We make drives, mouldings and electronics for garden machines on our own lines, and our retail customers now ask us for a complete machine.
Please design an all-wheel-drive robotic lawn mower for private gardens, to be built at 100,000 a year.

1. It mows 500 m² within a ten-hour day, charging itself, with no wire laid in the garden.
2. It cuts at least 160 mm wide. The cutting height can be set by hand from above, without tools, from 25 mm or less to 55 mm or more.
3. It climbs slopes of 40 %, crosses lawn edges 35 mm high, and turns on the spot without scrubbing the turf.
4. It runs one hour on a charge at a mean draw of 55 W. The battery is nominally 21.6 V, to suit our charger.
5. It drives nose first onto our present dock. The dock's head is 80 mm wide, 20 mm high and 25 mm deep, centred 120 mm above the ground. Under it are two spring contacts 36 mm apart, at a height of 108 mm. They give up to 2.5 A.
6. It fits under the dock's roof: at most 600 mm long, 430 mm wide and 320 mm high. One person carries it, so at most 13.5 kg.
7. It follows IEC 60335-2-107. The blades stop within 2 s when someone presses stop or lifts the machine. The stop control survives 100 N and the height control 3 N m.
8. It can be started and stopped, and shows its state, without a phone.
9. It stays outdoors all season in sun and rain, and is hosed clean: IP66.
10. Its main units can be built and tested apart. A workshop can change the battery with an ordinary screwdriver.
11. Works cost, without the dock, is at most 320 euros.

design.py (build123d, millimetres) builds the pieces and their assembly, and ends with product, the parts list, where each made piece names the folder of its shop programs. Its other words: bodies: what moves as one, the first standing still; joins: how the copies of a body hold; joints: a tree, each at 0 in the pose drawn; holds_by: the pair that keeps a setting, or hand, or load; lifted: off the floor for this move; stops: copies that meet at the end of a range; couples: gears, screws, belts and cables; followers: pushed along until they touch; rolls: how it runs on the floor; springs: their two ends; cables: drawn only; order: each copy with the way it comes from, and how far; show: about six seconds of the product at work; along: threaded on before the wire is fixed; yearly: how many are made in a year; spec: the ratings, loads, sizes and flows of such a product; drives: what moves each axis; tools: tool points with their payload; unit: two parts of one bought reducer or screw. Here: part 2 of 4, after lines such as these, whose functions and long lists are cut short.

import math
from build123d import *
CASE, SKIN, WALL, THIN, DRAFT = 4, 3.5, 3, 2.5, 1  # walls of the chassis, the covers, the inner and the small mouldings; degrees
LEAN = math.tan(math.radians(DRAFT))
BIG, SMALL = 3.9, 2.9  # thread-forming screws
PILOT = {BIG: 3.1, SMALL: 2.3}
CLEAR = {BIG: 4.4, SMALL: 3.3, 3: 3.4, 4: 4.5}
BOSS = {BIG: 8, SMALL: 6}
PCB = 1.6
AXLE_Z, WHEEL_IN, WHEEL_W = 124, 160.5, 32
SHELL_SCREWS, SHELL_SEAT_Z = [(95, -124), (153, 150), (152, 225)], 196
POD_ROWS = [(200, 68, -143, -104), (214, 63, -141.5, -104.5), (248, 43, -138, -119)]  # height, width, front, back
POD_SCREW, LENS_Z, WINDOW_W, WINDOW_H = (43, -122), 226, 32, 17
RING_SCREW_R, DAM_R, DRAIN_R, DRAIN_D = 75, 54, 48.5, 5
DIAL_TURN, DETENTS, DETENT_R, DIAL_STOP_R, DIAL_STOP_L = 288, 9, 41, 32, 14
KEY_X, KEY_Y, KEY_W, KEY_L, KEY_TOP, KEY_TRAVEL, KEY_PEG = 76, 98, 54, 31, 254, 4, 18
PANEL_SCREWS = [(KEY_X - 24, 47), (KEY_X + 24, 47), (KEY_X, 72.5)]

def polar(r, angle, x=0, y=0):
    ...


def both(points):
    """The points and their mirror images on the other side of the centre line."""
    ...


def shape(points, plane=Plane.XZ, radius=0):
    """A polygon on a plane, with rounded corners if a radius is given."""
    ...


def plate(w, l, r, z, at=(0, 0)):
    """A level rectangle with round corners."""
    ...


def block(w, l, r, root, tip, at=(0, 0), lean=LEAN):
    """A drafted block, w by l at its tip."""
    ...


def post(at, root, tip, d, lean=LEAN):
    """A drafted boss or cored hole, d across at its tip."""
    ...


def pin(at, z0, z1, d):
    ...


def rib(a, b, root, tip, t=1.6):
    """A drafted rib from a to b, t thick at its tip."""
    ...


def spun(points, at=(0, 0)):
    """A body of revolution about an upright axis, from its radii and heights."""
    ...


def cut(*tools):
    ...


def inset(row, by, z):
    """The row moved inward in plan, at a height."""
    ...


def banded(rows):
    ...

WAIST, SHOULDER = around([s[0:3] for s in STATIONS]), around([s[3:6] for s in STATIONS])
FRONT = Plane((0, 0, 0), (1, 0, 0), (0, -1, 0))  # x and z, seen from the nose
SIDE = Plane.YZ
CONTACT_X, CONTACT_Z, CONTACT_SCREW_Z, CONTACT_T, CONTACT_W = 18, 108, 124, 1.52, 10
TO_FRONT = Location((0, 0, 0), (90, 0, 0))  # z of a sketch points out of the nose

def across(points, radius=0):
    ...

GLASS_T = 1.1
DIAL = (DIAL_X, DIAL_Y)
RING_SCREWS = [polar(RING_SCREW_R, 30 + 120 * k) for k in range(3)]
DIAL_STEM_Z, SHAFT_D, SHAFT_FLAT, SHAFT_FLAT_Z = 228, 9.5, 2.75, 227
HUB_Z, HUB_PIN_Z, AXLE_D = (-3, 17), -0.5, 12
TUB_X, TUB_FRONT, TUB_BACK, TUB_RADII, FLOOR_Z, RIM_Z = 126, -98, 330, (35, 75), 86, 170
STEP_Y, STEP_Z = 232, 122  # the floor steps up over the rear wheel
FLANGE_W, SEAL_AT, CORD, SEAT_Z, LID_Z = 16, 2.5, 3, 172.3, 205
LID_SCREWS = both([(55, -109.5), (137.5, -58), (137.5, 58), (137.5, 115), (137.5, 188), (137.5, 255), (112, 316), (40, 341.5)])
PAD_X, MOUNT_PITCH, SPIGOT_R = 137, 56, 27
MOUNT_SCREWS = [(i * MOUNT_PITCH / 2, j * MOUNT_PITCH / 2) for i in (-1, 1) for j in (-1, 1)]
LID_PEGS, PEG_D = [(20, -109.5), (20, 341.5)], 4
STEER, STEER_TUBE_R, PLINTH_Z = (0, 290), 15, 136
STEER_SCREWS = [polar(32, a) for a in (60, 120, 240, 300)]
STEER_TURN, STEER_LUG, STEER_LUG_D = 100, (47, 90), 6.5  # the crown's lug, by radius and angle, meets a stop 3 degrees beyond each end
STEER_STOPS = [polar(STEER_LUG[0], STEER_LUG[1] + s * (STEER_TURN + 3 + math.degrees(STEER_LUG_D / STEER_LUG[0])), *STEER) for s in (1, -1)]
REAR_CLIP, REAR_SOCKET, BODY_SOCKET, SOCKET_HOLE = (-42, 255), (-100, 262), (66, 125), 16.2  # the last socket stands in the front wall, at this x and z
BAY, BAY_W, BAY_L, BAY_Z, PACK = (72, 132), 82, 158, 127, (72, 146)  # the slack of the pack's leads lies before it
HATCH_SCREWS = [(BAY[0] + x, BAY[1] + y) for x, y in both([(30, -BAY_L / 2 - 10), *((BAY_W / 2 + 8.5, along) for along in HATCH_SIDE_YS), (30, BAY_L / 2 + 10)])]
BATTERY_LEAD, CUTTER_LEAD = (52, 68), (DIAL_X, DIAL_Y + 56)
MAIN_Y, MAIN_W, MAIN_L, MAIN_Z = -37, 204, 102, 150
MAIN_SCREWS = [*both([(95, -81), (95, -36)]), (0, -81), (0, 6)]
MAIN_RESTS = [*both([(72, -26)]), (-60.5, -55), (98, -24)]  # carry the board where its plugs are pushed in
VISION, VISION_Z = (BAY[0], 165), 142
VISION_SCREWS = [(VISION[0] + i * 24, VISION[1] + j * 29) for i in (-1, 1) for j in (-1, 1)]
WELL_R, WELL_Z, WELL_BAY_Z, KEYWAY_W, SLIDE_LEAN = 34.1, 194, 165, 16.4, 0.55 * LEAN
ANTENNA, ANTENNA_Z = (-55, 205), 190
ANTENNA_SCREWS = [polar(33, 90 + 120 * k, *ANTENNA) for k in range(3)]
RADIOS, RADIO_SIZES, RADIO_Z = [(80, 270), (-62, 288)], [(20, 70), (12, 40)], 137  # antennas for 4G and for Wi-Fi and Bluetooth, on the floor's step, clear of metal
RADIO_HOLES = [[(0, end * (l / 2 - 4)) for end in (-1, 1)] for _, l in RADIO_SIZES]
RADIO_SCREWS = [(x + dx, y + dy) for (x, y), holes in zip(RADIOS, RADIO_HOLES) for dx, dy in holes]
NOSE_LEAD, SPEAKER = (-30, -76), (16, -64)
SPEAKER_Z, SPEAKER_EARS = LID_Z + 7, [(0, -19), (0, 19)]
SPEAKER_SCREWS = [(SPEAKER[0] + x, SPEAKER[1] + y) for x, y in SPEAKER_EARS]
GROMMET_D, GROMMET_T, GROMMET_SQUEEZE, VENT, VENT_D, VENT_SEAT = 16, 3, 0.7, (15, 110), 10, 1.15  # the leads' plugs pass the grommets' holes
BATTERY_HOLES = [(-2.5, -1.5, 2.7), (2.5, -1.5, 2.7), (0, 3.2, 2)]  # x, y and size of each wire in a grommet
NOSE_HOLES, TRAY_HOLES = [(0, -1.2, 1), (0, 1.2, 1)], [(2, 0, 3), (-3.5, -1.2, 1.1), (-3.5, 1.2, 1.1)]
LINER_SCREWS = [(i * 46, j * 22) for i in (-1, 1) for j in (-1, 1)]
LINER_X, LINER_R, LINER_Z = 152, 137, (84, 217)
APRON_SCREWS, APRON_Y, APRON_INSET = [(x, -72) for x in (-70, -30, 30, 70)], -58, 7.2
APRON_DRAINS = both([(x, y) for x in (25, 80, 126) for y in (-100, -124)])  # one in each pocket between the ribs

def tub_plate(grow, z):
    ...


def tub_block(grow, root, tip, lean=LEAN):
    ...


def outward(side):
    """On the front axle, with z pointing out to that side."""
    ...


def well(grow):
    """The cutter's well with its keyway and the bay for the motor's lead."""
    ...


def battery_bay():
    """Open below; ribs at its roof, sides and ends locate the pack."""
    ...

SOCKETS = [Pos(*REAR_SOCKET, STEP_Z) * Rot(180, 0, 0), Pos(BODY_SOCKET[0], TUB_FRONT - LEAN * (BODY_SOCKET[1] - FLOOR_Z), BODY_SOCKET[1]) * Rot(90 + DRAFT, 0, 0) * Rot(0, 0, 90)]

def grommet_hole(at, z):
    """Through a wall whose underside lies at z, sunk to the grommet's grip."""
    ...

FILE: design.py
def make_tub():
    floor, upper = FLOOR_Z + CASE, STEP_Z + CASE
    step = lambda by: across([(STEP_Y - by - 1.5, 60), (400, 60), (400, STEP_Z + by), (STEP_Y - by, STEP_Z + by)])
    with BuildPart() as room:
        add(tub_block(-CASE, RIM_Z + 4, floor))
        cut(step(CASE), *(post(at, floor - 1, floor + 11.5, BOSS[BIG]) for at in HATCH_SCREWS + APRON_SCREWS))
        cut(rib(*HATCH_SCREWS[2:4], floor - 1, floor + 11, 2.2))  # ties these two bosses to the bay's walls
        cut(*(rib((-130, y), (130, y), floor - 1, floor + 11, 2.2) for y in (-58, -25, 36, 146, 172, 198)), *(rib((x, -100), (x, STEP_Y), floor - 1, floor + 6, 2.2) for x in (-112, -16, 16)))
        cut(*(rib((s * 116, y), (s * 130, y), floor - 1, RIM_Z - 4, 1.6) for s in (-1, 1) for y in (-42, 42, 180, 222)), rib((-130, 246), (130, 246), upper - 1, upper + 9, 2.2))
    with BuildPart() as tub:
        add(tub_block(0, RIM_Z - 1, FLOOR_Z))
        cut(step(0))
        # flange with the gasket's groove and the lid's bosses
        add([tub_block(FLANGE_W, RIM_Z, RIM_Z - CASE), tub_block(SEAL_AT + 4, RIM_Z - 1, SEAT_Z)])
        add([post(at, RIM_Z - 1, z, BOSS[BIG]) for at in LID_SCREWS for z in (SEAT_Z, SEAT_Z - 14)])
        add([spun([(0, RIM_Z - 1), (PEG_D / 2 + 0.07, RIM_Z - 1), (PEG_D / 2, SEAT_Z + CASE), (1, SEAT_Z + CASE + 2.5), (0, SEAT_Z + CASE + 2.5)], at) for at in LID_PEGS])
        cut(room.part, tub_block(SEAL_AT + 1.9, SEAT_Z + 1, RIM_Z) - tub_block(SEAL_AT - 1.9, RIM_Z - 1, SEAT_Z + 2))
        add([well(CASE), block(BAY_W + 2 * CASE, BAY_L + 2 * CASE, 7, FLOOR_Z, BAY_Z + CASE, BAY)])
        add([post(at, floor - 1, MAIN_Z, 7.5) for at in MAIN_SCREWS + MAIN_RESTS])
        add([post(at, BAY_Z + 1, VISION_Z, BOSS[SMALL]) for at in VISION_SCREWS] + [post(at, upper - 1, RADIO_Z, BOSS[SMALL]) for at in RADIO_SCREWS])
        cut(well(0) - post(DIAL, WELL_Z + 1, WELL_Z - 10, 15), battery_bay(), seat(WELL_Z - 10, WELL_Z + CASE, SHAFT_D + 0.2, False, DIAL))
        # plinth of the steering unit with the seat of an O-ring; under it the stops of the fork and the clip of its lead
        bosses = [(STEER[0] + x, STEER[1] + y) for x, y in STEER_SCREWS]
        add([post(STEER, upper - 1, PLINTH_Z, 2 * STEER_TUBE_R + 11), *(post(at, upper - 1, PLINTH_Z, BOSS[BIG]) for at in bosses), *(rib(STEER, at, upper - 1, PLINTH_Z - 0.5, 2.2) for at in bosses)])
        add([post(at, STEP_Z + 1, STEP_Z - 10, STEER_LUG_D) for at in STEER_STOPS] + [block(8, 2, 0, STEP_Z + 1, STEP_Z - 5, (REAR_CLIP[0], REAR_CLIP[1] + y), 0.6 * LEAN) for y in (-2.55, 2.55)])
        cut(post(STEER, STEP_Z - 1, PLINTH_Z, 2 * STEER_TUBE_R + 0.3, SLIDE_LEAN), pin(STEER, PLINTH_Z - 1.5, PLINTH_Z, 2 * STEER_TUBE_R + 5.8))
        cut(*(post((0, 0), 1, -CASE - 0.5, SOCKET_HOLE, 2 * LEAN).moved(place) for place in SOCKETS))
        cut(grommet_hole(BATTERY_LEAD, BAY_Z), grommet_hole(CUTTER_LEAD, WELL_BAY_Z))
        cut(*(pin(at, SEAT_Z - 12, SEAT_Z, PILOT[BIG]) for at in LID_SCREWS), *(pin(at, FLOOR_Z, FLOOR_Z + 11.5, PILOT[BIG]) for at in HATCH_SCREWS + APRON_SCREWS))
        cut(*(pin(at, PLINTH_Z - 11, PLINTH_Z, PILOT[BIG]) for at in bosses), *(pin(at, VISION_Z - 11, VISION_Z, PILOT[SMALL]) for at in VISION_SCREWS), *(pin(at, upper, RADIO_Z, PILOT[SMALL]) for at in RADIO_SCREWS))
        cut(*(pin(at, MAIN_Z - 9.5, MAIN_Z, PILOT[SMALL]) for at in MAIN_SCREWS), *(post(at, FLOOR_Z - 1, MAIN_Z - 12, 4) for at in MAIN_SCREWS + MAIN_RESTS), *(pin(at, MAIN_Z - 9.5, MAIN_Z, 3.5) for at in MAIN_RESTS))
        # pads of the wheel drives, each with the seat of an O-ring
        for side in (1, -1):
            add([s.moved(outward(side)) for s in (post((0, 0), TUB_X - 1, PAD_X, 2 * SPIGOT_R + 10), *(post(at, TUB_X - 1, PAD_X, BOSS[BIG]) for at in MOUNT_SCREWS + LINER_SCREWS))])
            cut(*(s.moved(outward(side)) for s in (post((0, 0), PAD_X + 1, TUB_X - 5, 2 * SPIGOT_R + 0.3, SLIDE_LEAN), pin((0, 0), PAD_X - 1.5, PAD_X, 2 * SPIGOT_R + 5.8), *(pin(at, PAD_X - 10.5, PAD_X, PILOT[BIG]) for at in MOUNT_SCREWS + LINER_SCREWS))))
    return tub.part


def make_lid():
    flange, under = SEAT_Z + CASE, LID_Z - CASE
    with BuildPart() as room:
        add([tub_block(-CASE, SEAT_Z - 1, under), post(STEER, under - 1, LID_Z + 20, 41)])
        cut(*(rib((-130, y), (130, y), under + 1, under - 7, 2.2) for y in (-45, 10, 140, 252)), *(rib((x, -100), (x, 252), under + 1, under - 6, 2.2) for x in (-108, 45, 100)))
        cut(*(post(at, under + 1, ANTENNA_Z, BOSS[SMALL]) for at in ANTENNA_SCREWS))
    with BuildPart() as lid:
        add([tub_block(0, SEAT_Z + 1, LID_Z), tub_block(FLANGE_W, SEAT_Z, flange), post(STEER, LID_Z - 1, LID_Z + 23, 48), post(DIAL, LID_Z - 1, LID_Z + 9, 15)])
        add([post(at, LID_Z - 1, SPEAKER_Z, BOSS[SMALL]) for at in SPEAKER_SCREWS])
        # towers that carry the shell, each with a funnel for its boss
        for x, y in both(SHELL_SCREWS):
            foot = (x * 0.88, y) if y > 0 else (x * 0.97, y + 17)
            add([post((x, y), SEAT_Z, SHELL_SEAT_Z + 5, 15.3) - post((x, y), SHELL_SEAT_Z + 6, SHELL_SEAT_Z, BOSS[BIG] + 0.6, 0.4), rib((x, y), foot, SEAT_Z, flange - 0.2, 14), rib((x, y), (x * 0.82, y) if y > 0 else (x * 0.95, y + 28), SEAT_Z + 1, SHELL_SEAT_Z - 3, 2)])
        cut(room.part, *(post(at, SEAT_Z - 1, SHELL_SEAT_Z - WALL, 10) for at in both(SHELL_SCREWS)))
        cut(*(pin(at, SEAT_Z, SHELL_SEAT_Z, CLEAR[BIG]) for at in LID_SCREWS + both(SHELL_SCREWS)), seat(under, LID_Z + 9, SHAFT_D + 0.2, False, DIAL))
        cut(pin(LID_PEGS[0], SEAT_Z, flange, PEG_D + 0.3), block(PEG_D + 0.3, PEG_D + 2, PEG_D / 2, SEAT_Z - 1, flange, LID_PEGS[1]))
        cut(grommet_hole(NOSE_LEAD, under), pin(VENT, under, LID_Z, VENT_D), pin(VENT, LID_Z - VENT_SEAT, LID_Z, VENT_D + 4.4), *(pin(at, ANTENNA_Z, ANTENNA_Z + 10, PILOT[SMALL]) for at in ANTENNA_SCREWS))
        cut(*(pin(at, SPEAKER_Z - 9, SPEAKER_Z, PILOT[SMALL]) for at in SPEAKER_SCREWS))
    return lid.part


def make_wheel_liner():
    """Closes the wheel arch; x and y from the axle, z outward."""
    def outline(by, z):
        low, high = (h - AXLE_Z for h in LINER_Z)
        face = Face(Wire.make_circle(LINER_R - by)) & plate(400, high - low - 2 * by, 0, 0, (0, (low + high) / 2))
        return face.faces()[0].outer_wire().moved(Location((0, 0, z)))
    face = LINER_X + WALL
    with BuildPart() as liner:
        add(Solid.make_loft([outline(0, face), outline(0.2, face - 9)], ruled=True))
        cut(Solid.make_loft([outline(THIN + 0.2, LINER_X), outline(THIN, face - 10)], ruled=True))
        add([rib((s * 38, 0), (s * (LINER_R - 1), 0), LINER_X + 1, face - 8, 1.8) for s in (1, -1)] + [rib((x, -39), (x, 92), LINER_X + 1, face - 8, 1.8) for x in (-85, 85)])
        add([post(at, LINER_X + 1, PAD_X, 15) for at in LINER_SCREWS])
        cut(post((0, 0), face + 1, LINER_X - 1, 68, 2 * LEAN), *(post(at, face + 1, PAD_X + WALL, 9.5) + pin(at, PAD_X, face, CLEAR[BIG]) for at in LINER_SCREWS))
    return liner.part


def make_apron():
    """Closes the floor between the tub and the nose, and backs the nose in a knock."""
    def body(by, low, high):
        return banded([inset(WAIST, APRON_INSET + by, low), inset(WAIST, APRON_INSET - 0.2 + by, high)])
    def field(by, low, high):
        return block(2 * (LINER_X - 8 - by), 200 - 2 * by, 8 - by, high, low, (0, APRON_Y - 100))
    floor = FLOOR_Z - 9
    with BuildPart() as room:
        add(banded([inset(WAIST, APRON_INSET + THIN + 0.2, floor + WALL), inset(WAIST, APRON_INSET + THIN, FLOOR_Z + 1)]))
        add(field(THIN, floor + 1, FLOOR_Z + 2), mode=Mode.INTERSECT)
        cut(*(rib((x, -170), (x, APRON_Y), floor, FLOOR_Z - 0.5, 1.8) for x in (-110, -50, 0, 50, 110)), rib((-150, -112), (150, -112), floor, FLOOR_Z - 1, 1.8))
        cut(*(post(at, floor, FLOOR_Z, 14.5) for at in APRON_SCREWS))
    with BuildPart() as apron:
        add(body(0, floor, FLOOR_Z))
        add(field(0, floor - 1, FLOOR_Z + 1), mode=Mode.INTERSECT)
        cut(room.part, *(post(at, floor - 1, FLOOR_Z - WALL, 9) + pin(at, floor, FLOOR_Z, CLEAR[BIG]) for at in APRON_SCREWS))
        cut(*(pin(at, floor, floor + WALL, DRAIN_D) for at in APRON_DRAINS))
    return apron.part


def cord(outline, d):
    """A round cord along a level outline, in an upper and a lower half."""
    start = Plane(outline.edges()[0] @ 0, (0, 0, 1), outline.edges()[0] % 0)
    section = Face(Wire([Edge.make_three_point_arc((0, -d / 2), (s * d / 2, 0), (0, d / 2)) for s in (1, -1)]))
    return Solid.sweep(start * section, outline, is_frenet=False)


def make_lid_gasket():
    with BuildPart() as gasket:
        add(cord(tub_plate(SEAL_AT, RIM_Z + CORD / 2).outer_wire(), CORD), clean=False)
    return gasket.part


def grommet(holes):
    """The wall lies from z = -3 to 0. It squeezes the shank by a tenth, which shuts the holes on their wires and swells behind it. A knife cut from its rim lets the wires in."""
    r = GROMMET_D / 2 + GROMMET_SQUEEZE
    with BuildPart() as plug:
        revolve(shape([(0, 2), (r + 1.2, 2), (r + 1.8, 0), (r + 0.05, 0), (r - 0.05, -GROMMET_T - 1), (r - 1.3, -GROMMET_T - 3), (0, -GROMMET_T - 3)]), Axis.Z)
        cut(*(pin((x, y), -GROMMET_T - 3, 2, d) for x, y, d in holes))
    return plug.part


def make_lead_grommet():
    return grommet([(0, 0, 4)])


def make_battery_grommet():
    return grommet(BATTERY_HOLES)


def make_nose_grommet():
    return grommet(NOSE_HOLES)


def make_tray_grommet():
    return grommet(TRAY_HOLES)


HATCH_T, HATCH_CORD = 4, 2.4


def make_hatch():
    with BuildPart() as hatch:
        add(block(BAY_W + 25, BAY_L + 32, 14, FLOOR_Z, FLOOR_Z - HATCH_T))
        cut(block(BAY_W - 2, BAY_L - 2, 4, FLOOR_Z + 1, FLOOR_Z - 1), block(BAY_W + 11, BAY_L + 11, 9.5, FLOOR_Z + 1, FLOOR_Z - 1.8) - block(BAY_W + 5, BAY_L + 5, 6.5, FLOOR_Z - 3, FLOOR_Z + 2))
        cut(*(pin((x - BAY[0], y - BAY[1]), 0, FLOOR_Z, CLEAR[BIG]) for x, y in HATCH_SCREWS))
    return hatch.part


def make_hatch_gasket():
    with BuildPart() as gasket:
        add(cord(plate(BAY_W + 8, BAY_L + 8, 8, FLOOR_Z - 1.8 + HATCH_CORD / 2).outer_wire(), HATCH_CORD), clean=False)
    return gasket.part


# ---------------------------------------------------------------- wheel drives; z is the distance from the centre line
AXLE_X, END_FLOAT = 112, 0.3  # the motor stands off the axle and its bearings, so that its screws can't squeeze them
MOTOR_X, MOTOR_D, MOTOR_FLANGE, MOTOR_SCREW_R, HEX = AXLE_X - END_FLOAT, 37, 4, 22.5, 7
DRIVE_L, STEERING_L, BRAKE_L = (46, 88), (26, 54), 16  # gearbox, whole gearmotor; the brake behind each wheel drive's motor
MOTOR_SCREWS = [polar(MOTOR_SCREW_R, 45 + 90 * k) for k in range(4)]
BEARING_X, SEAL_X, MOUNT_T, MOUNT_END = (114, 137), 148.5, 4, 156
STOCK = 0.4  # cast on each face that is bored
SEAT_FIT, BORE_FIT = 0.01, 0.012  # a bearing's interference on its shaft and in its housing
B6001, B6000 = (12, 17.1, 28, 8), (10, 15.1, 26, 8)  # bore, over the inner ring, outside, width
TAP_DEPTH, TAP_DRILL_DEPTH = 8, 10


def seat(z0, z1, d, cast, at=(0, 0)):
    """A bore from its mouth z0 to its shoulder z1, with a lead-in; as cast it has stock and draft."""
    way = math.copysign(1, z1 - z0)
    if cast:
        return post(at, z0 - way, z1 - way * STOCK, d - 2 * STOCK - 2 * LEAN * abs(z1 - z0))
    return spun([(0, z0), (d / 2 + 0.5, z0), (d / 2, z0 + way * 0.5), (d / 2, z1), (0, z1)], at)


def lead_in(z, way, d):
    """A cast chamfer at the far end of a bore."""
    return spun([(0, z), (d / 2 + 0.5, z), (d / 2 - 1, z + way * 1.5), (0, z + way * 1.5)])


def tapped(at, z, way, d=3):
    """A blind tapped hole with the point of its drill."""
    r, deep = (d - {3: 0.5}[d]) / 2, z + way * TAP_DRILL_DEPTH
    return spun([(0, z), (d / 2, z), (d / 2, z + way * TAP_DEPTH), (r, z + way * TAP_DEPTH), (r, deep), (0, deep + way * 0.6 * r)], at)


def make_drive_mount(cast=False):
    shoulder = BEARING_X[1] + B6001[3]
    with BuildPart() as mount:
        add([block(70, 70, 8, PAD_X, PAD_X + MOUNT_T, lean=2 * LEAN), post((0, 0), PAD_X + 1, MOTOR_X, 34), post((0, 0), PAD_X + 1, MOUNT_END, 34, 1.5 * LEAN)])
        add(spun([(SPIGOT_R, PAD_X + 1), (SPIGOT_R - 0.2, PAD_X - 7), (SPIGOT_R - 2.4, PAD_X - 7), (SPIGOT_R - 2.9, PAD_X + 1)]))
        with PolarLocations(0, 4, 45):
            add([post((MOTOR_SCREW_R, 0), PAD_X + 1, MOTOR_X, 7), rib((16, 0), (MOTOR_SCREW_R, 0), PAD_X + 1, MOTOR_X + 1, 2.6)])
        with PolarLocations(0, 4):
            add(rib((15, 0), (31, 0), PAD_X + 1, MOUNT_END - 6, 2.4))
        cut(seat(MOTOR_X, shoulder, B6001[2] - BORE_FIT, cast), seat(MOUNT_END, SEAL_X, 22, cast), post((0, 0), shoulder - 1, SEAL_X + 1, 19.6))
        cut(*(post(at, PAD_X + MOUNT_T + 1, PAD_X - 1, CLEAR[BIG], 2 * LEAN) for at in MOUNT_SCREWS))
        if not cast:
            cut(*(tapped(at, MOTOR_X, 1) for at in MOTOR_SCREWS))
    return mount.part


AXLE_END, AXLE_PIN_X, CLIP_12, AXLE_TAP = WHEEL_IN + HUB_Z[1] - 0.2, WHEEL_IN + HUB_PIN_Z, (11.5, 1.1), (5, 10, 12.5)
HEX_DEPTH, HEX_DRILL_DEPTH = 10, 12


def hexagon(af, z):
    return shape([polar(af / math.sqrt(3), 60 * k) for k in range(6)], Plane.XY.offset(z))


def cross_hole(z, d):
    return Solid.make_cylinder(d / 2, 40, Plane((-20, 0, z), z_dir=(1, 0, 0)))


def make_axle():
    r, clip, (thread, tap, drill) = AXLE_D / 2, BEARING_X[1] + B6001[3], AXLE_TAP
    with BuildPart() as axle:
        outside = [(7.5, AXLE_X), (7.5, BEARING_X[0]), (r + SEAT_FIT / 2, BEARING_X[0]), (r + SEAT_FIT / 2, clip), (CLIP_12[0] / 2, clip), (CLIP_12[0] / 2, clip + CLIP_12[1]), (r, clip + CLIP_12[1]), (r, AXLE_END - 1), (r - 0.6, AXLE_END)]
        tapped_end = [(thread / 2, AXLE_END), (thread / 2, AXLE_END - tap), (2.1, AXLE_END - tap), (2.1, AXLE_END - drill), (0, AXLE_END - drill - 0.76)]
        revolve(shape([*outside, *tapped_end, (0, AXLE_X + HEX_DRILL_DEPTH + 1.27), (HEX / 2, AXLE_X + HEX_DRILL_DEPTH), (HEX / 2, AXLE_X)]), Axis.Z)
        extrude(hexagon(HEX, AXLE_X), HEX_DEPTH, mode=Mode.SUBTRACT)
        cut(cross_hole(AXLE_PIN_X, 3.98))
    return axle.part


def make_gearmotor_case(lengths, brake=0):
    """Flange with pilot, ring gear, stator and end shields; the face lies on z = 0. A brake is drawn as a plain solid at the end."""
    (gearbox, length), r = lengths, MOTOR_D / 2
    with BuildPart() as case:
        outside = [(11.5, 2), (13.95, 2), (13.95, 0), (26, 0), (26, -MOTOR_FLANGE), (r, -MOTOR_FLANGE), (r, -gearbox), (r - 0.5, -gearbox), (r - 0.5, -length - brake), (0, -length - brake)]
        inside = [(0, 1 - length), (2.03, 1 - length), (2.03, 4 - length), (16.5, 4 - length), (16.5, 7 - length), (9.5, 7 - length), (9.5, -gearbox - 6), (16.5, -gearbox - 6), (16.5, -gearbox - 3), (2.03, -gearbox - 3), (2.03, -gearbox + 1), (15.5, -gearbox + 1), (15.5, -7), (5.03, -7), (5.03, -0.5), (11.5, -0.5)]
        revolve(shape(outside + inside), Axis.Z)
        cut(*(pin(at, -MOTOR_FLANGE, 0, CLEAR[3]) for at in MOTOR_SCREWS))
    return case.part


def make_gearmotor_rotor(lengths):
    """Shaft, magnet and sun pinion."""
    gearbox, length = lengths
    with BuildPart() as rotor:
        revolve(shape([(0, 1.1 - length), (2, 1.1 - length), (2, 7 - length), (9, 7 - length), (9, -gearbox - 6), (2, -gearbox - 6), (2, -gearbox + 1.1), (4, -gearbox + 1.1), (4, -gearbox + 5), (0, -gearbox + 5)]), Axis.Z)
    return rotor.part


def make_gearmotor_output(lengths, reach):
    """Three planet stages and the hexagon shaft."""
    pitch = (lengths[0] - 8.6) / 3
    with BuildPart() as output:
        for k in range(3):
            top = -7.1 - k * pitch
            add([pin((0, 0), top, top - 2, 29), *(pin(polar(9.8, 120 * n), top - 1, top - pitch + 0.5, 11) for n in range(3))] + [pin((0, 0), top - 1, top - pitch - 1, 8.4)] * (k < 2))
        add([pin((0, 0), -8, -0.2, 10), pin((0, 0), -0.45, 0, 14)])
        extrude(hexagon(HEX - 0.1, -0.5), reach + 0.5)
    return output.part


# ---------------------------------------------------------------- steering and rear wheel; x and y from the steering axis
HOUSING_Z, STEERING_Z, HOUSING_T, BUSH_D, BUSH_L, BUSH_FLANGE, BUSH_FIT, KING_SEAL_W = (119, 152), 170, 3.5, 22, 16, (28, 3), 0.03, 4
KING_D, KING_PLAY, KING_Z, KING_DROP, KING_HEX, CLIP_16 = 16, 0.04, (99, 168), 4, 12, (15.2, 1.1)  # lifted off the lawn, the fork drops
KING_FLATS, KING_FOOT, KING_NECK = 14, (12, 107), (13, 109, 3)  # for the gear; flats and groove that key the crown
CROWN_Z, CROWN_HUB_Z, CROWN_R, CROWN_RIM, CROWN_NOTCH = (99, 111), HOUSING_Z[0] - BUSH_FLANGE[1], 53, (41.5, 117), (-26, -5)
TEETH, GEAR_Z, GEAR_T, SENSOR_X, SENSOR_Z, SENSOR_FOOT = 28, HOUSING_Z[1] + KING_DROP, 4, 28.1, 162, 149
LIFT_MAGNET, LIFT_SENSORS = (16.1, 25, 3), [(15.6, -3), (15.6, 3)]
KING_CLIP = GEAR_Z + GEAR_T + LIFT_MAGNET[2]
SENSOR_SCREWS = [(SENSOR_X + 2, y) for y in (-20, 20)]
LEG_X, LEG_W, LEG_T, LEG_SCREWS, LEG_SCREW_Z, HUB_AXLE_END, LEAD_WAY = 36, 42, 10.5, (-11, 11), 103.5, 56, 3.3
LEG_HEAD_ROOM = 8.5  # gap in the leg's top wall at each screw
REAR_R, REAR_TREAD_R, REAR_HALF, HUB_R, REAR_LUGS, HUB_RING_Z = 48, 44.5, 27, 38, 12, 1.2
HUB_SCREWS, HUB_SEAT_R, HUB_FACE, HUB_BEARING, HUB_END = [polar(32.8, 60 * k) for k in range(6)], 29.8, 24.5, 19, 28.5
HUB_SEAL, HUB_BOSS, SLEEVE_Z, AXLE_WASHER = (15, 22, 5), 33.5, HUB_BEARING + B6000[3], (10.5, 20, 2)
HUB_EDGE = [(HUB_R - 0.5, -REAR_HALF), (HUB_R + 0.4, -2), (HUB_R + 2.2, -1.5), (HUB_R + 2.3, 1.5), (HUB_R + 0.5, 2), (HUB_R, REAR_HALF)]  # its ridge keeps the tyre on


def make_steering_housing(cast=False):
    foot, top, (low, high) = PLINTH_Z, PLINTH_Z + HOUSING_T, HOUSING_Z
    with BuildPart() as housing:
        add([block(63, 66, 6, foot, top, (8, 0), 2 * LEAN), post((0, 0), foot, low, 2 * STEER_TUBE_R - 0.6), post((0, 0), foot + 1, high, 29, 1.5 * LEAN)])
        with PolarLocations(0, 4, 45):
            add([post((MOTOR_SCREW_R, 0), foot + 1, STEERING_Z, 6.4), rib((13, 0), (MOTOR_SCREW_R, 0), foot + 1, high - 1, 2.6)])
        add([post((SENSOR_X, 0), foot + 1, SENSOR_FOOT, 8), *(post(at, foot + 1, SENSOR_Z, 6.4) for at in SENSOR_SCREWS)])
        cut(*(post(at, top + 1, foot - 1, CLEAR[BIG], 2 * LEAN) for at in STEER_SCREWS), lead_in(low, 1, BUSH_D - BUSH_FIT))
        if cast:
            cut(*(post((0, 0), end, foot, BUSH_D - 2 * STOCK - 0.6) for end in (low - 1, high + 1)))
        else:
            cut(seat(high, low, BUSH_D - BUSH_FIT, False), pin((SENSOR_X, 0), foot, GEAR_Z, 3.98))
            cut(*(tapped(at, STEERING_Z, -1) for at in MOTOR_SCREWS), *(tapped(at, SENSOR_Z, -1) for at in SENSOR_SCREWS))
    return housing.part


def flatted(d, flats, root, tip, lean=0):
    """A round with two flats, of these sizes at its tip."""
    return (post((0, 0), root, tip, d, lean) if lean else pin((0, 0), root, tip, d)) & block(d + 2, flats, 0, root, tip, lean=lean)


def make_kingpin():
    r, (low, top), drilled = (KING_D - KING_PLAY) / 2, KING_Z, KING_Z[1] - KING_HEX - 2
    groove = lambda d, z, w: [(r, z), (d / 2, z), (d / 2, z + w), (r, z + w)]
    with BuildPart() as kingpin:
        revolve(shape([(0, low), (r - 0.5, low), (r, low + 0.5), *groove(*KING_NECK), *groove(CLIP_16[0], KING_CLIP, CLIP_16[1]), (r, top - 1), (r - 0.6, top), (HEX / 2, top), (HEX / 2, drilled), (0, drilled - 1.27)]), Axis.Z)
        cut(*(block(30, 4, 0, z0, z1, (0, s * (flats / 2 + 2)), 0) for s in (1, -1) for flats, z0, z1 in ((KING_FOOT[0], low, KING_FOOT[1]), (KING_FLATS, GEAR_Z, top))))
        extrude(hexagon(HEX, top), -KING_HEX, mode=Mode.SUBTRACT)
    return kingpin.part


def gear_face(z):
    """Involute teeth of module 1, with 0.1 of backlash."""
    pitch, base = TEETH / 2, TEETH / 2 * math.cos(math.radians(20))
    involute = lambda r: math.degrees(math.tan(a := math.acos(min(base / r, 1))) - a)
    half = lambda r: math.degrees((math.pi / 2 - 0.1) / TEETH) + involute(pitch) - involute(r)
    edges = []
    for k in range(TEETH):
        up, down, after = ([polar(r, (k + n) * 360 / TEETH + s * half(r)) for r in (pitch - 1.25, base, pitch, pitch + 1)] for n, s in ((0, -1), (0, 1), (1, -1)))
        edges += [Edge.make_line(*up[:2]), Edge.make_three_point_arc(*up[1:]), Edge.make_line(up[3], down[3]), Edge.make_three_point_arc(*down[:0:-1]), Edge.make_line(down[1], down[0]), Edge.make_line(down[0], after[0])]
    return Face(Wire(edges)).moved(Location((0, 0, z)))


def make_kingpin_gear():
    with BuildPart() as gear:
        extrude(gear_face(GEAR_Z), GEAR_T, dir=(0, 0, 1))
        cut(flatted(KING_D + 0.05, KING_FLATS + 0.03, GEAR_Z, GEAR_Z + GEAR_T))
    return gear.part


def make_sensor_gear():
    """Wide enough to stay in mesh when the fork drops."""
    top, low = SENSOR_Z - 0.3, HOUSING_Z[1] + 0.5
    with BuildPart() as gear:
        extrude(gear_face(low), GEAR_Z + GEAR_T - low, dir=(0, 0, 1))
        cut(post((0, 0), top, low + THIN, 21))
        add([post((0, 0), low + 1, SENSOR_FOOT, 8), post((0, 0), low + 1, top, 9.5)])
        cut(post((0, 0), SENSOR_FOOT - 1, SENSOR_FOOT + 8, 4.05, 0.6 * LEAN), pin((0, 0), top - 3, top, 6.05))
    return gear.part

def make_fork_crown():
    """Moulded round the kingpin. Its hub carries the tail on the flange of the lower bush, and its dish holds the coil of the motor's lead."""
    (low, top), (rim, brim), (x0, x1) = CROWN_Z, CROWN_RIM, CROWN_NOTCH
    with BuildPart() as room:
        add(block(2 * LEG_X - 6, LEG_W - 6, 2, low - 1, top - WALL))
        cut(flatted(23.5, KING_FOOT[0] + 7.5, top, low, LEAN), *(rib((s * 22, y), (s * 40, y), top, low, 7) for s in (1, -1) for y in LEG_SCREWS))
        cut(rib((0, -22), (0, 22), top, low + 0.5, THIN), *(rib((-24, -y), (24, y), top, low + 0.5, THIN) for y in LEG_SCREWS))
    with BuildPart() as crown:
        add([post((0, 0), top, top - WALL, 2 * CROWN_R), post((0, 0), top - 1, CROWN_HUB_Z, 25), post(polar(*STEER_LUG), top - 1, STEP_Z - 1, STEER_LUG_D)])
        add(spun([(rim - 1, top - 1), (rim + 1, top - 1), (rim + 0.85, brim), (rim - 0.85, brim)]))
        loft([plate(2 * LEG_X, LEG_W + 0.4, 0, top - 1), plate(2 * LEG_X, LEG_W, 0, low)], ruled=True)
        cut(room.part, make_kingpin(), post(polar(*STEER_LUG), low, STEP_Z - 3, 2.8))
        cut(*(block(x1 - x0, 40, 2, end, top, ((x0 + x1) / 2, LEG_W / 2 + 20.5)) for end in (low, brim + 1)))  # the lead is laid in through this notch
        cut(*(Solid.make_cylinder(PILOT[BIG] / 2, 12, Plane((s * LEG_X, y, LEG_SCREW_Z), z_dir=(-s, 0, 0))) for s in (1, -1) for y in LEG_SCREWS))
    return crown.part


def make_fork_leg():
    """x across, y the height above the rear axle, z outward."""
    top, screws = CROWN_Z[1] - WALL - REAR_R, [(x, LEG_SCREW_Z - REAR_R) for x in LEG_SCREWS]
    outline = lambda by, z: shape([(LEG_W / 2 - by, top - by), (by - LEG_W / 2, top - by), (by - LEG_W / 2, 10), (by - 11, by - 12), (11 - by, by - 12), (LEG_W / 2 - by, 10)], Plane.XY.offset(z), 4.5 - by)
    with BuildPart() as leg:
        loft([outline(0, 0), outline(0.2, 9)], ruled=True)
        loft([outline(2.4, WALL), outline(2.2, 10)], ruled=True, mode=Mode.SUBTRACT)
        add([post((0, 0), 1, LEG_T, 17), *(rib((x, 6), (x, top - 1), 1, LEG_T - 1, 2) for x in (-4, 4)), *(rib((s * 4, y), (s * 19.5, y), 1, 7, 1.8) for s in (1, -1) for y in (18, 33, 47))])
        add(rib((0, 6), (0, 44), 1, 7.8, 8))  # covers the groove of the motor's lead
        cut(flatted(10.05, 8.05, -1, LEG_T, 0.6 * LEAN).rotate(Axis.Z, 90), *(pin(at, 0, WALL, CLEAR[BIG]) for at in screws), rib((0, 0), (0, 41), -1, 5.3, LEAD_WAY))
        cut(*(block(LEG_HEAD_ROOM, LEG_HEAD_ROOM, 0, LEG_T, WALL, (x, top)) for x in LEG_SCREWS))  # the screws' heads pass the top wall and seat on the floor
    return leg.part


def hub_ribs():
    """They key the tyre against turning; the first is a land on the ridge for the gate."""
    land = block(12, 4.6, 0, HUB_EDGE[3][1], HUB_EDGE[2][1], (0, HUB_EDGE[3][0] - 2.3))
    return [land, *(block(3.6, 2.5, 0, 0, end, (HUB_R - 0.2, 0)).rotate(Axis.Z, 360 / REAR_LUGS * (k + 0.5)) for k in range(REAR_LUGS) for end in (-18, 18))]


def make_hub_shell(cast=False):
    with BuildPart() as shell:
        revolve(shape([(10.55, -HUB_BOSS), (15.5, -HUB_BOSS), (15.7, -HUB_END), (HUB_R - 1.5, -HUB_END), *HUB_EDGE, (HUB_R - 1.5, REAR_HALF), (HUB_R - 1.55, HUB_FACE), (HUB_R - 4, HUB_FACE), (HUB_R - 4.9, 3 - HUB_END), (16.4, 3 - HUB_END), (16, -HUB_BEARING), (10.8, -HUB_BEARING)]), Axis.Z)
        with PolarLocations(0, 6):
            add(block(12, 6, 2, 2 - HUB_END, HUB_FACE, (HUB_SEAT_R + 5.6, 0), 0.6 * LEAN) & post((0, 0), REAR_HALF, -HUB_END, 2 * HUB_R - 3))
        add(hub_ribs())
        cut(seat(-HUB_BEARING, -HUB_BEARING - B6000[3], B6000[2] - BORE_FIT, cast), lead_in(-HUB_BOSS, 1, HUB_SEAL[1]))
        if not cast:
            cut(pin((0, 0), -HUB_BOSS, -HUB_BEARING, HUB_SEAL[1]), pin((0, 0), HUB_RING_Z, HUB_FACE, 2 * HUB_SEAT_R), *(tapped(at, HUB_FACE, -1) for at in HUB_SCREWS))
    return shell.part


def make_hub_cover(cast=False):
    face = HUB_FACE + WALL
    with BuildPart() as cover:
        revolve(shape([(10.55, HUB_BOSS), (15.7, HUB_BOSS), (16.5, face + 1.5), (18, face), (HUB_R - 1.9, face), (HUB_R - 1.8, HUB_FACE), (HUB_SEAT_R - 0.1, HUB_FACE), (HUB_SEAT_R - 0.25, HUB_FACE - 2.5), (HUB_SEAT_R - 2.5, HUB_FACE - 2.5), (HUB_SEAT_R - 2.8, HUB_FACE), (16.4, HUB_FACE), (16, HUB_BEARING), (10.8, HUB_BEARING)]), Axis.Z)
        cut(seat(HUB_BEARING, HUB_BEARING + B6000[3], B6000[2] - BORE_FIT, cast), *(post(at, face + 1, HUB_FACE - 0.01, CLEAR[3], 2 * LEAN) for at in HUB_SCREWS), lead_in(HUB_BOSS, -1, HUB_SEAL[1]))
        if not cast:
            cut(pin((0, 0), HUB_BEARING, HUB_BOSS, HUB_SEAL[1]))
    return cover.part


def make_rear_tyre():
    tread = lambda z: REAR_TREAD_R - 4 * (z / REAR_HALF) ** 2
    with BuildPart() as tyre:
        with BuildSketch(Plane.XZ):
            with BuildLine():
                Polyline((tread(REAR_HALF), -REAR_HALF), *HUB_EDGE, (tread(REAR_HALF), REAR_HALF))
                for s in (1, -1):
                    ThreePointArc((tread(REAR_HALF), s * REAR_HALF), (tread(REAR_HALF / 2) - 0.1, s * REAR_HALF / 2), (REAR_TREAD_R, 0))
            make_face()
        revolve(axis=Axis.Z)
        cut(*hub_ribs())
        level = lambda ends, rise, w, more: Wire.make_polygon([(tread(z) + rise, s * w, z + math.copysign(more, z - sum(ends) / 2)) for z, s in zip((*ends, *ends[::-1]), (1, 1, -1, -1))])
        lug = lambda ends, w: Solid.make_loft([level(ends, -1.5, w + 3.2, 0.8), level(ends, REAR_R - REAR_TREAD_R, w, 0)], ruled=True)
        for s, start in ((1, 0), (-1, 180 / REAR_LUGS)):
            with PolarLocations(0, REAR_LUGS, start):
                add([lug((0, s * 12), 2.5), lug((s * 15, s * 24.5), 2.2).rotate(Axis.Z, 180 / REAR_LUGS)])
    return tyre.part


def make_hub_stator():
    """Threaded axle with flats, wound stator and planet carrier of the rear hub drive; teeth simplified. The lead is potted in the axle and leaves by a slot."""
    end = LEG_X - 1
    with BuildPart() as stator:
        revolve(shape([(0, -end), (5, -end), (5, -HUB_BEARING), (7, -HUB_BEARING), (7, -14), (24.5, -14), (24.5, -3), (7, -3), (7, -1.6), (5, -1.6), (5, 14.1), (23, 14.1), (23, 17), (7, 17), (7, HUB_BEARING), (5, HUB_BEARING), (5, end), (0, end)]), Axis.Z)
        add([flatted(10, 8, -HUB_AXLE_END, HUB_AXLE_END).rotate(Axis.Z, 90), *(pin(polar(16.7, 120 * k), 2, 15, 19) for k in range(3))])
        cut(block(LEAD_WAY, 10, 1.6, -HUB_AXLE_END, -SLEEVE_Z - 3, (0, 5 - LEAD_WAY / 2), 0))
    return stator.part


def make_hub_rotor():
    with BuildPart() as rotor:
        revolve(shape([(25, -15), (28.3, -15), (28.3, 0.5), (7, 0.5), (7, 14), (5.03, 14), (5.03, -1.5), (25, -1.5)]), Axis.Z)
    return rotor.part


def make_hub_ring_gear():
    with BuildPart() as ring:
        revolve(shape([(26.4, HUB_RING_Z), (HUB_SEAT_R + 0.04, HUB_RING_Z), (HUB_SEAT_R + 0.04, 13.5), (26.4, 13.5)]), Axis.Z)
    return ring.part


# ---------------------------------------------------------------- cutter, drawn at a height of 40; x and y from its axis
CUT_Z, CUT_TRAVEL, DISC_R, BLADES, BLADE_R = 40, 40, 75, 5, 62.5
BLADE_L, BLADE_W, BLADE_T, BLADE_EYE, BLADE_HOLE, BLADE_BEVEL = 35, 18, 0.61, 8, 5.7, 15
DISC_Z, DISC_HUB_Z, SHIELD_Z, CUTTER_Z, CUTTER_L, CUTTER_D = 41, 47, 53, 62, 48, 42
BLADE_HUB_R, BLADE_HUB_Z, BLADE_SHAFT_D, BLADE_FLAT = (7, 19, 8), (47, 50, 55, 59), 8, 3
BLADE_SHAFT_Z, BLADE_FLAT_Z, BLADE_THREAD_L = 49, 59.8, 11  # the shaft's end, which stands on the hub's floor, and the end of its flat
DISC_SCREWS, CUTTER_SCREWS, CUP_SCREWS = [polar(13.5, 90 * k) for k in range(4)], [polar(15.5, 45 + 90 * k) for k in range(4)], [polar(37, 45 + 90 * k) for k in range(4)]
BLADE_PIVOTS = [polar(BLADE_R, 360 / BLADES * k) for k in range(BLADES)]
GUARD_Z, SHIELD_R, COMB_GAP, COMB = CUT_Z - 6, (92.8, 95.3), 8, [197 + 8.5 * k for k in range(18)]  # the rim ends under the blades; grass comes in through a comb
GUARD_R, GUARD_SPAN, GUARD_SCREW_R, GUARD_EARS = 70, (100, 176), 101, (106, 128, 150)  # a plate under the blades where they come near the skirt
GUARD_SCREWS = [polar(GUARD_SCREW_R, angle) for angle in GUARD_EARS]
CUP_R, CUP_TOP, FINGER_R, CUP_GUIDES = 32, 172, 2, range(120, 421, 30)
CAM_R, CAM_Z, CAM_HUB_Z, CAM_MIDDLE, CAM_SPAN, CAM_PIN_Z = (19, 22), 136, 150, 163.2, 320, 138
CAM_LEAD = CUT_TRAVEL * 360 / DIAL_TURN
SHAFT_Z, SHAFT_SEALS, SEAL_GROOVE, E_GROOVE = (134, 244), (193.5, 207), (6.6, 2.6), (7, 0.95)
SHAFT_CLIPS = (CAM_HUB_Z + 0.3, WELL_Z + CASE)  # one keeps the cam on its pin, one hangs the shaft in the tub


def make_blade():
    """The eye lies at the origin; both long edges are ground from above."""
    w, run = BLADE_W / 2, BLADE_T / math.tan(math.radians(BLADE_BEVEL))
    with BuildPart() as blade:
        extrude(shape([(-w, 0), (w, 0), (w - run, BLADE_T), (run - w, BLADE_T)], SIDE.offset(-BLADE_EYE)), BLADE_L, dir=(1, 0, 0))
        cut(pin((0, 0), 0, 1, BLADE_HOLE))
    return blade.part


def make_blade_disc():
    with BuildPart() as disc:
        under = [(BLADE_HUB_R[0] + 0.1, DISC_HUB_Z), (26, DISC_HUB_Z), (50, DISC_Z), (DISC_R - 1, DISC_Z), (DISC_R, DISC_Z + 1)]
        revolve(shape([*under, (DISC_R - 0.1, DISC_Z + 6), (DISC_R - 2.3, DISC_Z + 6), (DISC_R - 2.5, DISC_Z + WALL), (50.4, DISC_Z + WALL), (26.4, DISC_HUB_Z + WALL), (BLADE_HUB_R[0] + 0.1, DISC_HUB_Z + WALL)]), Axis.Z)
        with PolarLocations(0, BLADES):
            add([post((BLADE_R, 0), DISC_Z + 1, DISC_Z + 9.5, 10), rib((43, 0), (DISC_R - 1, 0), DISC_Z + 2.5, DISC_Z + 5.5, 1.8)])
        cut(*(pin(at, DISC_Z, DISC_Z + 7.5, 5) for at in BLADE_PIVOTS), *(pin(at, 0, 60, CLEAR[4]) for at in DISC_SCREWS))
    return disc.part


def d_shaft(play, z0, z1):
    return pin((0, 0), z0, z1, BLADE_SHAFT_D + 2 * play) - block(4, 10, 0, z0, z1, (BLADE_FLAT + play + 2, 0), 0)


def make_blade_hub():
    """The screw squeezes its floor against the shaft's end; the flat only drives."""
    with BuildPart() as hub:
        add([pin((0, 0), z0, z1, 2 * r) for r, z0, z1 in zip(BLADE_HUB_R, BLADE_HUB_Z, BLADE_HUB_Z[1:])])
        cut(d_shaft(0.05, BLADE_SHAFT_Z, 70), pin((0, 0), 40, 70, CLEAR[4]), *(pin(at, 40, 70, 4) for at in DISC_SCREWS))
    return hub.part


def make_shield():
    top, (inner, outer), waist = SHIELD_Z + WALL, SHIELD_R, CUT_Z + 4
    with BuildPart() as shield:
        rim = [(inner - 0.4, SHIELD_Z - 4), (inner, GUARD_Z), (outer, GUARD_Z), (outer + 0.2, waist), (outer, SHIELD_Z - 2.5)]
        revolve(shape([(11.1, CUTTER_Z - WALL), (25, CUTTER_Z - WALL), (26, SHIELD_Z), (88, SHIELD_Z), *rim, (89.3, top), (29.2, top), (28.4, CUTTER_Z), (11.1, CUTTER_Z)]), Axis.Z)
        with PolarLocations(0, 12, 0):
            add(rib((44, 0), (88, 0), top - 1, top + 3, 1.7))
        add([post(at, waist, GUARD_Z + WALL, BOSS[SMALL]) for at in GUARD_SCREWS] + [rib(polar(outer - 1, a), polar(GUARD_SCREW_R, a), waist, GUARD_Z + WALL, 4) for a in GUARD_EARS])
        cut(*(block(10, COMB_GAP, 0, GUARD_Z - 1, waist - 1, (outer - 1, 0)).rotate(Axis.Z, angle) for angle in COMB))
        cut(*(pin(at, 0, 70, CLEAR[4]) for at in CUTTER_SCREWS), *(pin(at, 0, 70, CLEAR[SMALL]) for at in CUP_SCREWS), *(pin(at, 0, 70, PILOT[SMALL]) for at in GUARD_SCREWS))
    return shield.part


def make_side_guard():
    low, (start, end), outer = GUARD_Z - THIN, GUARD_SPAN, SHIELD_R[1]
    with BuildPart() as guard:
        revolve(shape([(GUARD_R, low), (outer, low), (outer - 0.05, GUARD_Z), (GUARD_R + 1, GUARD_Z)]).rotate(Axis.Z, start), Axis.Z, end - start)
        add([post(at, low, GUARD_Z + WALL, 10.2) for at in GUARD_SCREWS] + [rib(polar(outer - 3, a), polar(GUARD_SCREW_R, a), low, GUARD_Z, 9) for a in GUARD_EARS])
        cut(*(post(at, low - 1, low + WALL, 6.2) + pin(at, low, CUT_Z, CLEAR[SMALL]) for at in GUARD_SCREWS))
    return guard.part


def make_motor_cup():
    low = SHIELD_Z + WALL
    top_r = CUP_R - SLIDE_LEAN * (CUP_TOP - low)
    finger_z = CAM_MIDDLE + FINGER_R * math.hypot(1, CAM_LEAD / (2 * math.pi * CAM_R[0]))
    with BuildPart() as cup:
        add([post((0, 0), low, CUP_TOP, 2 * top_r, SLIDE_LEAN), block(KEYWAY_W - 0.2 - 2 * SLIDE_LEAN * (CUP_TOP - low), 16, 1, low, CUP_TOP, (0, 30), SLIDE_LEAN)])
        with PolarLocations(0, 4, 45):
            add([post((37, 0), low, low + 9, BOSS[SMALL]), rib((30, 0), (37, 0), low, low + 7, 2.4)])
        # only these narrow ribs touch the well; clippings fall through between them
        add([block(3, 1.2, 0, low, CUP_TOP, (top_r + WELL_R - CUP_R - 1.6, 0), SLIDE_LEAN).rotate(Axis.Z, angle) for angle in CUP_GUIDES])
        cut(post((0, 0), low - 1, CUP_TOP + 1, 2 * (top_r - THIN), SLIDE_LEAN))
        cut(block(9, 16, 0, low - 1, CUP_TOP - WALL, (0, 27.5), SLIDE_LEAN), block(8, 20, 0, low - 1, CUTTER_Z + CUTTER_L + 25, (0, 36), SLIDE_LEAN), *(pin(at, low, low + 7.5, PILOT[SMALL]) for at in CUP_SCREWS))
        with BuildSketch(FRONT.offset(CAM_R[0] - 2)):  # finger that hangs on the cam
            with BuildLine():
                ThreePointArc((-FINGER_R, finger_z), (0, finger_z - FINGER_R), (FINGER_R, finger_z))
                Polyline((FINGER_R, finger_z), (FINGER_R + 0.2, CUP_TOP), (-FINGER_R - 0.2, CUP_TOP), (-FINGER_R, finger_z))
            make_face()
        extrude(amount=top_r - CAM_R[0] + 1)
    return cup.part


def make_height_cam():
    (inner, outer), rise = CAM_R, CAM_LEAD * CAM_SPAN / 360
    start, first = CAM_MIDDLE - rise / 2, -90 - CAM_SPAN / 2
    with BuildPart() as cam:
        revolve(shape([(SHAFT_D / 2 + 0.2, CAM_Z), (outer - 0.4, CAM_Z), (outer + 0.4, CAM_Z + 52), (inner + 0.4, CAM_Z + 52), (inner - 0.4, CAM_Z + WALL), (7.4, CAM_Z + WALL), (7.2, CAM_HUB_Z), (SHAFT_D / 2 + 0.05, CAM_HUB_Z)]), Axis.Z)
        add(block(23, 7.5, 1.5, CAM_Z + 1, CAM_PIN_Z + 3.6) - pin((0, 0), CAM_Z, CAM_HUB_Z, SHAFT_D + 2))
        # the rim is a helix of one lead in a full turn; its two ends are joined by a gap
        above = lambda a, z: shape([(16, z), (25, z), (25, z + 52), (16, z + 52)]).rotate(Axis.Z, a).outer_wire()
        cut(Solid.make_loft([above(first + CAM_SPAN * k / 32, start + rise * k / 32) for k in range(33)]))
        cut(Solid.make_loft([shape([(0, 0), polar(30, first + 3), polar(30, first + CAM_SPAN - 360 - more)], Plane.XY.offset(z)).outer_wire() for z, more in ((start, 0), (start + 60, 3))], ruled=True) - pin((0, 0), 0, 300, 32))
        cut(block(19, 3.05, 0, CAM_Z - 1, CAM_PIN_Z + 1.5, lean=SLIDE_LEAN))
    return cam.part


def make_dial_shaft():
    r, (low, top) = SHAFT_D / 2, SHAFT_Z
    groove = lambda z, d, w: [(r, z), (d / 2, z), (d / 2, z + w), (r, z + w)]
    seals = [groove(z - SEAL_GROOVE[1] / 2, *SEAL_GROOVE) for z in SHAFT_SEALS]
    with BuildPart() as shaft:
        grooves = [*groove(SHAFT_CLIPS[0], *E_GROOVE), *seals[0], *groove(SHAFT_CLIPS[1], *E_GROOVE), *seals[1]]
        revolve(shape([(0, low), (r, low), *grooves, (r, top - 1), (r - 1, top), (0, top)]), Axis.Z)
        cut(cross_hole(CAM_PIN_Z, 2.98), block(4, 12, 0, SHAFT_FLAT_Z, top, (SHAFT_FLAT + 2, 0), 0))
    return shaft.part


def make_blade_motor():
    """Sealed case with stator and two bearings; the face lies on z = 0."""
    r, l = CUTTER_D / 2, CUTTER_L
    with BuildPart() as motor:
        revolve(shape([(4.03, -2), (11, -2), (11, 0), (r, 0), (r, l), (0, l), (0, l - 1), (4.03, l - 1), (4.03, l - 8), (19, l - 8), (19, l - 12), (11.5, l - 12), (11.5, 12), (19, 12), (19, 8), (4.03, 8)]), Axis.Z)
        cut(*(pin(at, 0, 7, 4) for at in CUTTER_SCREWS))
    return motor.part


def make_blade_rotor():
    end, flat, l = BLADE_SHAFT_Z - CUTTER_Z, BLADE_FLAT_Z - CUTTER_Z, CUTTER_L
    with BuildPart() as rotor:
        revolve(shape([(0, flat), (4, flat), (4, 8.1), (6, 8.1), (6, 12), (11, 12), (11, l - 12), (4, l - 12), (4, l - 1.1), (0, l - 1.1)]), Axis.Z)
        add(d_shaft(0, end, flat))
        cut(pin((0, 0), end, end + BLADE_THREAD_L, 4))
    return rotor.part


# ---------------------------------------------------------------- battery, boards and sensors, all
CELLS, CELL_D, CELL_L, CELL_PITCH, CELL_Z = 6, 18.4, 65, 19.8, 101
PACK_TOP, BMS_Z, BMS_W, BMS_L, STRIP_W, STRIP_T, LINK_L, TAB_L = 119, 113.5, 52, 112, 8, 0.3, 27, 10
PACK_W, PACK_L, PACK_WALL, PACK_Z = 79.4, 125.6, 2, (87, 122, 124)  # the case at its floor; its underside, its rim and the top of its lid
CELL_YS = [(k - (CELLS - 1) / 2) * CELL_PITCH for k in range(CELLS)]
PACK_WIRES, WIRE_HOLE, PACK_SOCKET, DATA_SOCKET = [(4, -12), (-16, -27)], 2.15, (-6, -50.5), (16, -50)  # minus and plus of the cells; the pack's XT30 and PH sockets
CELL_TAPS = [(19, -27), (-19, -14), (19, 0), (-19, 14), (19, 34)]
FOAM = (72, 110, 3)
SPREADER, SPREADER_Z, FINS, FIN_T, FIN_H = (76, 90, 4), VISION_Z + 5, [0, 9.5, 19, 29, 37.2], 1.6, 30
LIGHT_R, LIGHT_WIRES = (66, 83), (71, 0)
PANEL_OUTLINE, STOP_SENSOR_Y = [(-29, 22), (29, 22), (29, 76.5), (-29, 76.5)], 74.3
SENSOR_OUTLINE = [(10.5, -24.5), (10.5, 24.5), (-6.5, 24.5), (-6.5, 7), (-14.6, 7), (-14.6, -7), (-6.5, -7), (-6.5, -24.5)]


def make_cell_holder():
    """x along the row, y up from the cells' axes, z toward the cells' middle from their ends."""
    top, foot, length, grip = PACK_TOP - CELL_Z, CELL_Z - PACK_Z[0] - PACK_WALL - 0.13, CELLS * CELL_PITCH + 2.2, CELL_D / 2 + 0.05
    with BuildPart() as holder:
        add(block(length, top + foot, 4, 10, -2, (0, (top - foot) / 2), 0.6 * LEAN))
        cut(*(spun([(0, 0), (grip, 0), (grip, 2.8), (grip + 0.15, 10), (0, 10)], (y, 0)) for y in CELL_YS))
        cut(*(post((y + CELL_PITCH / 2, side * 8.3), 11, 0, 4.2) for y in CELL_YS[:-1] for side in (1, -1)), block(length - 10, STRIP_W + 1, 2, -3, 0.5))
        cut(block(BMS_L + 0.3, PCB + 0.15, 0, 11, CELL_L / 2 - BMS_W / 2 - 0.1, (0, BMS_Z + PCB / 2 - CELL_Z)))
        cut(block(BMS_L + 2, 4, 1, -3, CELL_L / 2 - BMS_W / 2 - 2.1, (0, top - 4.5)))
    return holder.part


def make_pack_case():
    """Closes cells, strips and board; only the two sockets look out."""
    low, rim, _ = PACK_Z
    with BuildPart() as room:
        add(block(PACK_W - 2 * PACK_WALL, PACK_L - 2 * PACK_WALL, 1, rim + 1, low + PACK_WALL, lean=SLIDE_LEAN))
        cut(*(rib((side * (CELL_L / 2 + 2.5), y), (side * 45, y), low, CELL_Z + 6, 1.3) for side in (1, -1) for y in (-56.5, 56.5)))  # they keep the holders on the cells
    with BuildPart() as case:
        add(block(PACK_W, PACK_L, 3, rim, low, lean=SLIDE_LEAN))
        cut(room.part, *(block(w, 8, 0, rim + 1, BMS_Z + 1, (x, -PACK_L / 2)) for (x, _), w in ((PACK_SOCKET, 12), (DATA_SOCKET, 8))))
    return case.part


def make_pack_lid():
    """Four pegs centre it, and four hold the cell holders down."""
    _, rim, top = PACK_Z
    with BuildPart() as lid:
        add(block(PACK_W + 0.6, PACK_L + 0.6, 3.3, rim, top))
        add([post((i * (PACK_W / 2 - PACK_WALL - 1.1), j * (PACK_L / 2 - PACK_WALL - 1.1)), rim + 1, rim - 2, 2.4) for i, j in both([(1, 1), (1, -1)])])
        add([post(at, rim + 1, PACK_TOP + 0.15, 2.4) for at in both([(CELL_L / 2 - 4, y) for y in (-54, 54)])])
    return lid.part


def sheet(face, t, holes=(), d=CLEAR[SMALL]):
    with BuildPart() as flat:
        extrude(face, t, dir=(0, 0, 1))
        if holes:
            cut(*(pin(at, -1, t + 1, d) for at in holes))
    return flat.part


def make_cell_link():
    return sheet(plate(LINK_L, STRIP_W, 1.5, 0), STRIP_T)


def make_cell_tab():
    return sheet(plate(TAB_L, STRIP_W, 1.5, 0), STRIP_T)


def make_battery_pad():
    return sheet(plate(*FOAM[:2], 5, 0), FOAM[2])


def local(points, origin):
    return [(x - origin[0], y - origin[1]) for x, y in points]


def spreader_section():
    """x and z of the extrusion: a base with nine fins."""
    w, _, t = SPREADER
    fins = [(x + side * FIN_T / 2, z) for x in sorted({s * x for x in FINS for s in (1, -1)}) for side, z in ((-1, t), (-1, t + FIN_H), (1, t + FIN_H), (1, t))]
    return [(-w / 2, 0), *fins[1:-1], (w / 2, 0)]


def make_heat_spreader():
    with BuildPart() as spreader:
        extrude(shape(spreader_section()), SPREADER[1] / 2, both=True)
        cut(*(pin(at, 0, SPREADER[2], CLEAR[SMALL]) for at in local(VISION_SCREWS, VISION)))
    return spreader.part


def make_main_board():
    return sheet(plate(MAIN_W, MAIN_L, 0, 0), PCB, local(MAIN_SCREWS, (0, MAIN_Y)), 3.2)


def make_panel_board():
    return sheet(shape(PANEL_OUTLINE, Plane.XY, 1.5), PCB, local(PANEL_SCREWS, (KEY_X, 0)), 3.2)


def make_light_board():
    return sheet(Face(Wire.make_circle(LIGHT_R[1]), [Wire.make_circle(LIGHT_R[0])]), PCB, RING_SCREWS, 3.2)


def make_sensor_board():
    return sheet(shape(SENSOR_OUTLINE, Plane.XY, 1.5), PCB, local(SENSOR_SCREWS, (SENSOR_X, 0)), 3.2)


def make_battery_board():
    return sheet(plate(BMS_W, BMS_L, 0, 0), PCB, PACK_WIRES, WIRE_HOLE)


CONTACT_LEG, CONTACT_TONGUE, CONTACT_BEND = 23, 36, 4.8


def make_charging_contact():
    """The leg lies on z = 0 with its eye at the origin; the tongue stands up along z."""
    knee, t = CONTACT_SCREW_Z - CONTACT_Z - CONTACT_T / 2, CONTACT_T
    with BuildPart() as contact:
        with BuildSketch(Plane.YZ.offset(-CONTACT_W / 2)) as section:
            Polygon((-knee - t, 0), (CONTACT_LEG - knee, 0), (CONTACT_LEG - knee, t), (-knee, t), (-knee, CONTACT_TONGUE), (-knee - t, CONTACT_TONGUE), align=None)
            fillet(section.vertices().sort_by_distance((-knee, t, 0))[0], CONTACT_BEND)
            fillet(section.vertices().sort_by_distance((-knee - t, 0, 0))[0], CONTACT_BEND + t)
        extrude(amount=CONTACT_W)
        cut(pin((0, 0), 0, t, CLEAR[SMALL]))
    return contact.part


def make_camera():
    low = POD_ROWS[0][0]
    with BuildPart() as camera:
        add([block(2 * POD_SCREW[0] + 10, 14, 6, low - 2, low, (0, POD_SCREW[1]), 0), block(66, 37, 5, low - 2, low, (0, -123.5), 0), block(28, 10, 2, low, LENS_Z + 12, (0, -125), 0)])
        add(pin((0, LENS_Z), 129, 136.5, 11).moved(TO_FRONT))
        cut(*(pin(at, 0, low, CLEAR[SMALL]) for at in both([POD_SCREW])))
    return camera.part


def make_camera_glass():
    return sheet(plate(WINDOW_W, WINDOW_H, 3, -GLASS_T), GLASS_T)


def make_vision_module():
    holes, high = local(VISION_SCREWS, VISION), SPREADER_Z - VISION_Z
    with BuildPart() as module:
        add([block(58, 84, 3, 0, PCB, lean=0), block(32, 40, 1, 0, high, lean=0), *(pin(at, 0, high, 6) for at in holes)])
        cut(*(pin(at, 0, high, CLEAR[SMALL]) for at in holes))
    return module.part


def make_antenna():
    with BuildPart() as antenna:
        revolve(shape([(0, -PCB), (38, -PCB), (38, 0), (26, 0), (26, 4), (20, 4), (20, 8), (0, 8)]), Axis.Z)
        cut(*(pin(at, -PCB, 0, CLEAR[SMALL]) for at in local(ANTENNA_SCREWS, ANTENNA)))
    return antenna.part


def make_radio_antenna(k):
    return sheet(plate(*RADIO_SIZES[k], 1, 0), PCB, RADIO_HOLES[k])


# ---------------------------------------------------------------- standard parts
def lathed(*points):
    with BuildPart() as part:
        revolve(shape(points), Axis.Z)
    return part.part


def tube(bore, d, length):
    return lathed((bore / 2, 0), (d / 2, 0), (d / 2, length), (bore / 2, length))
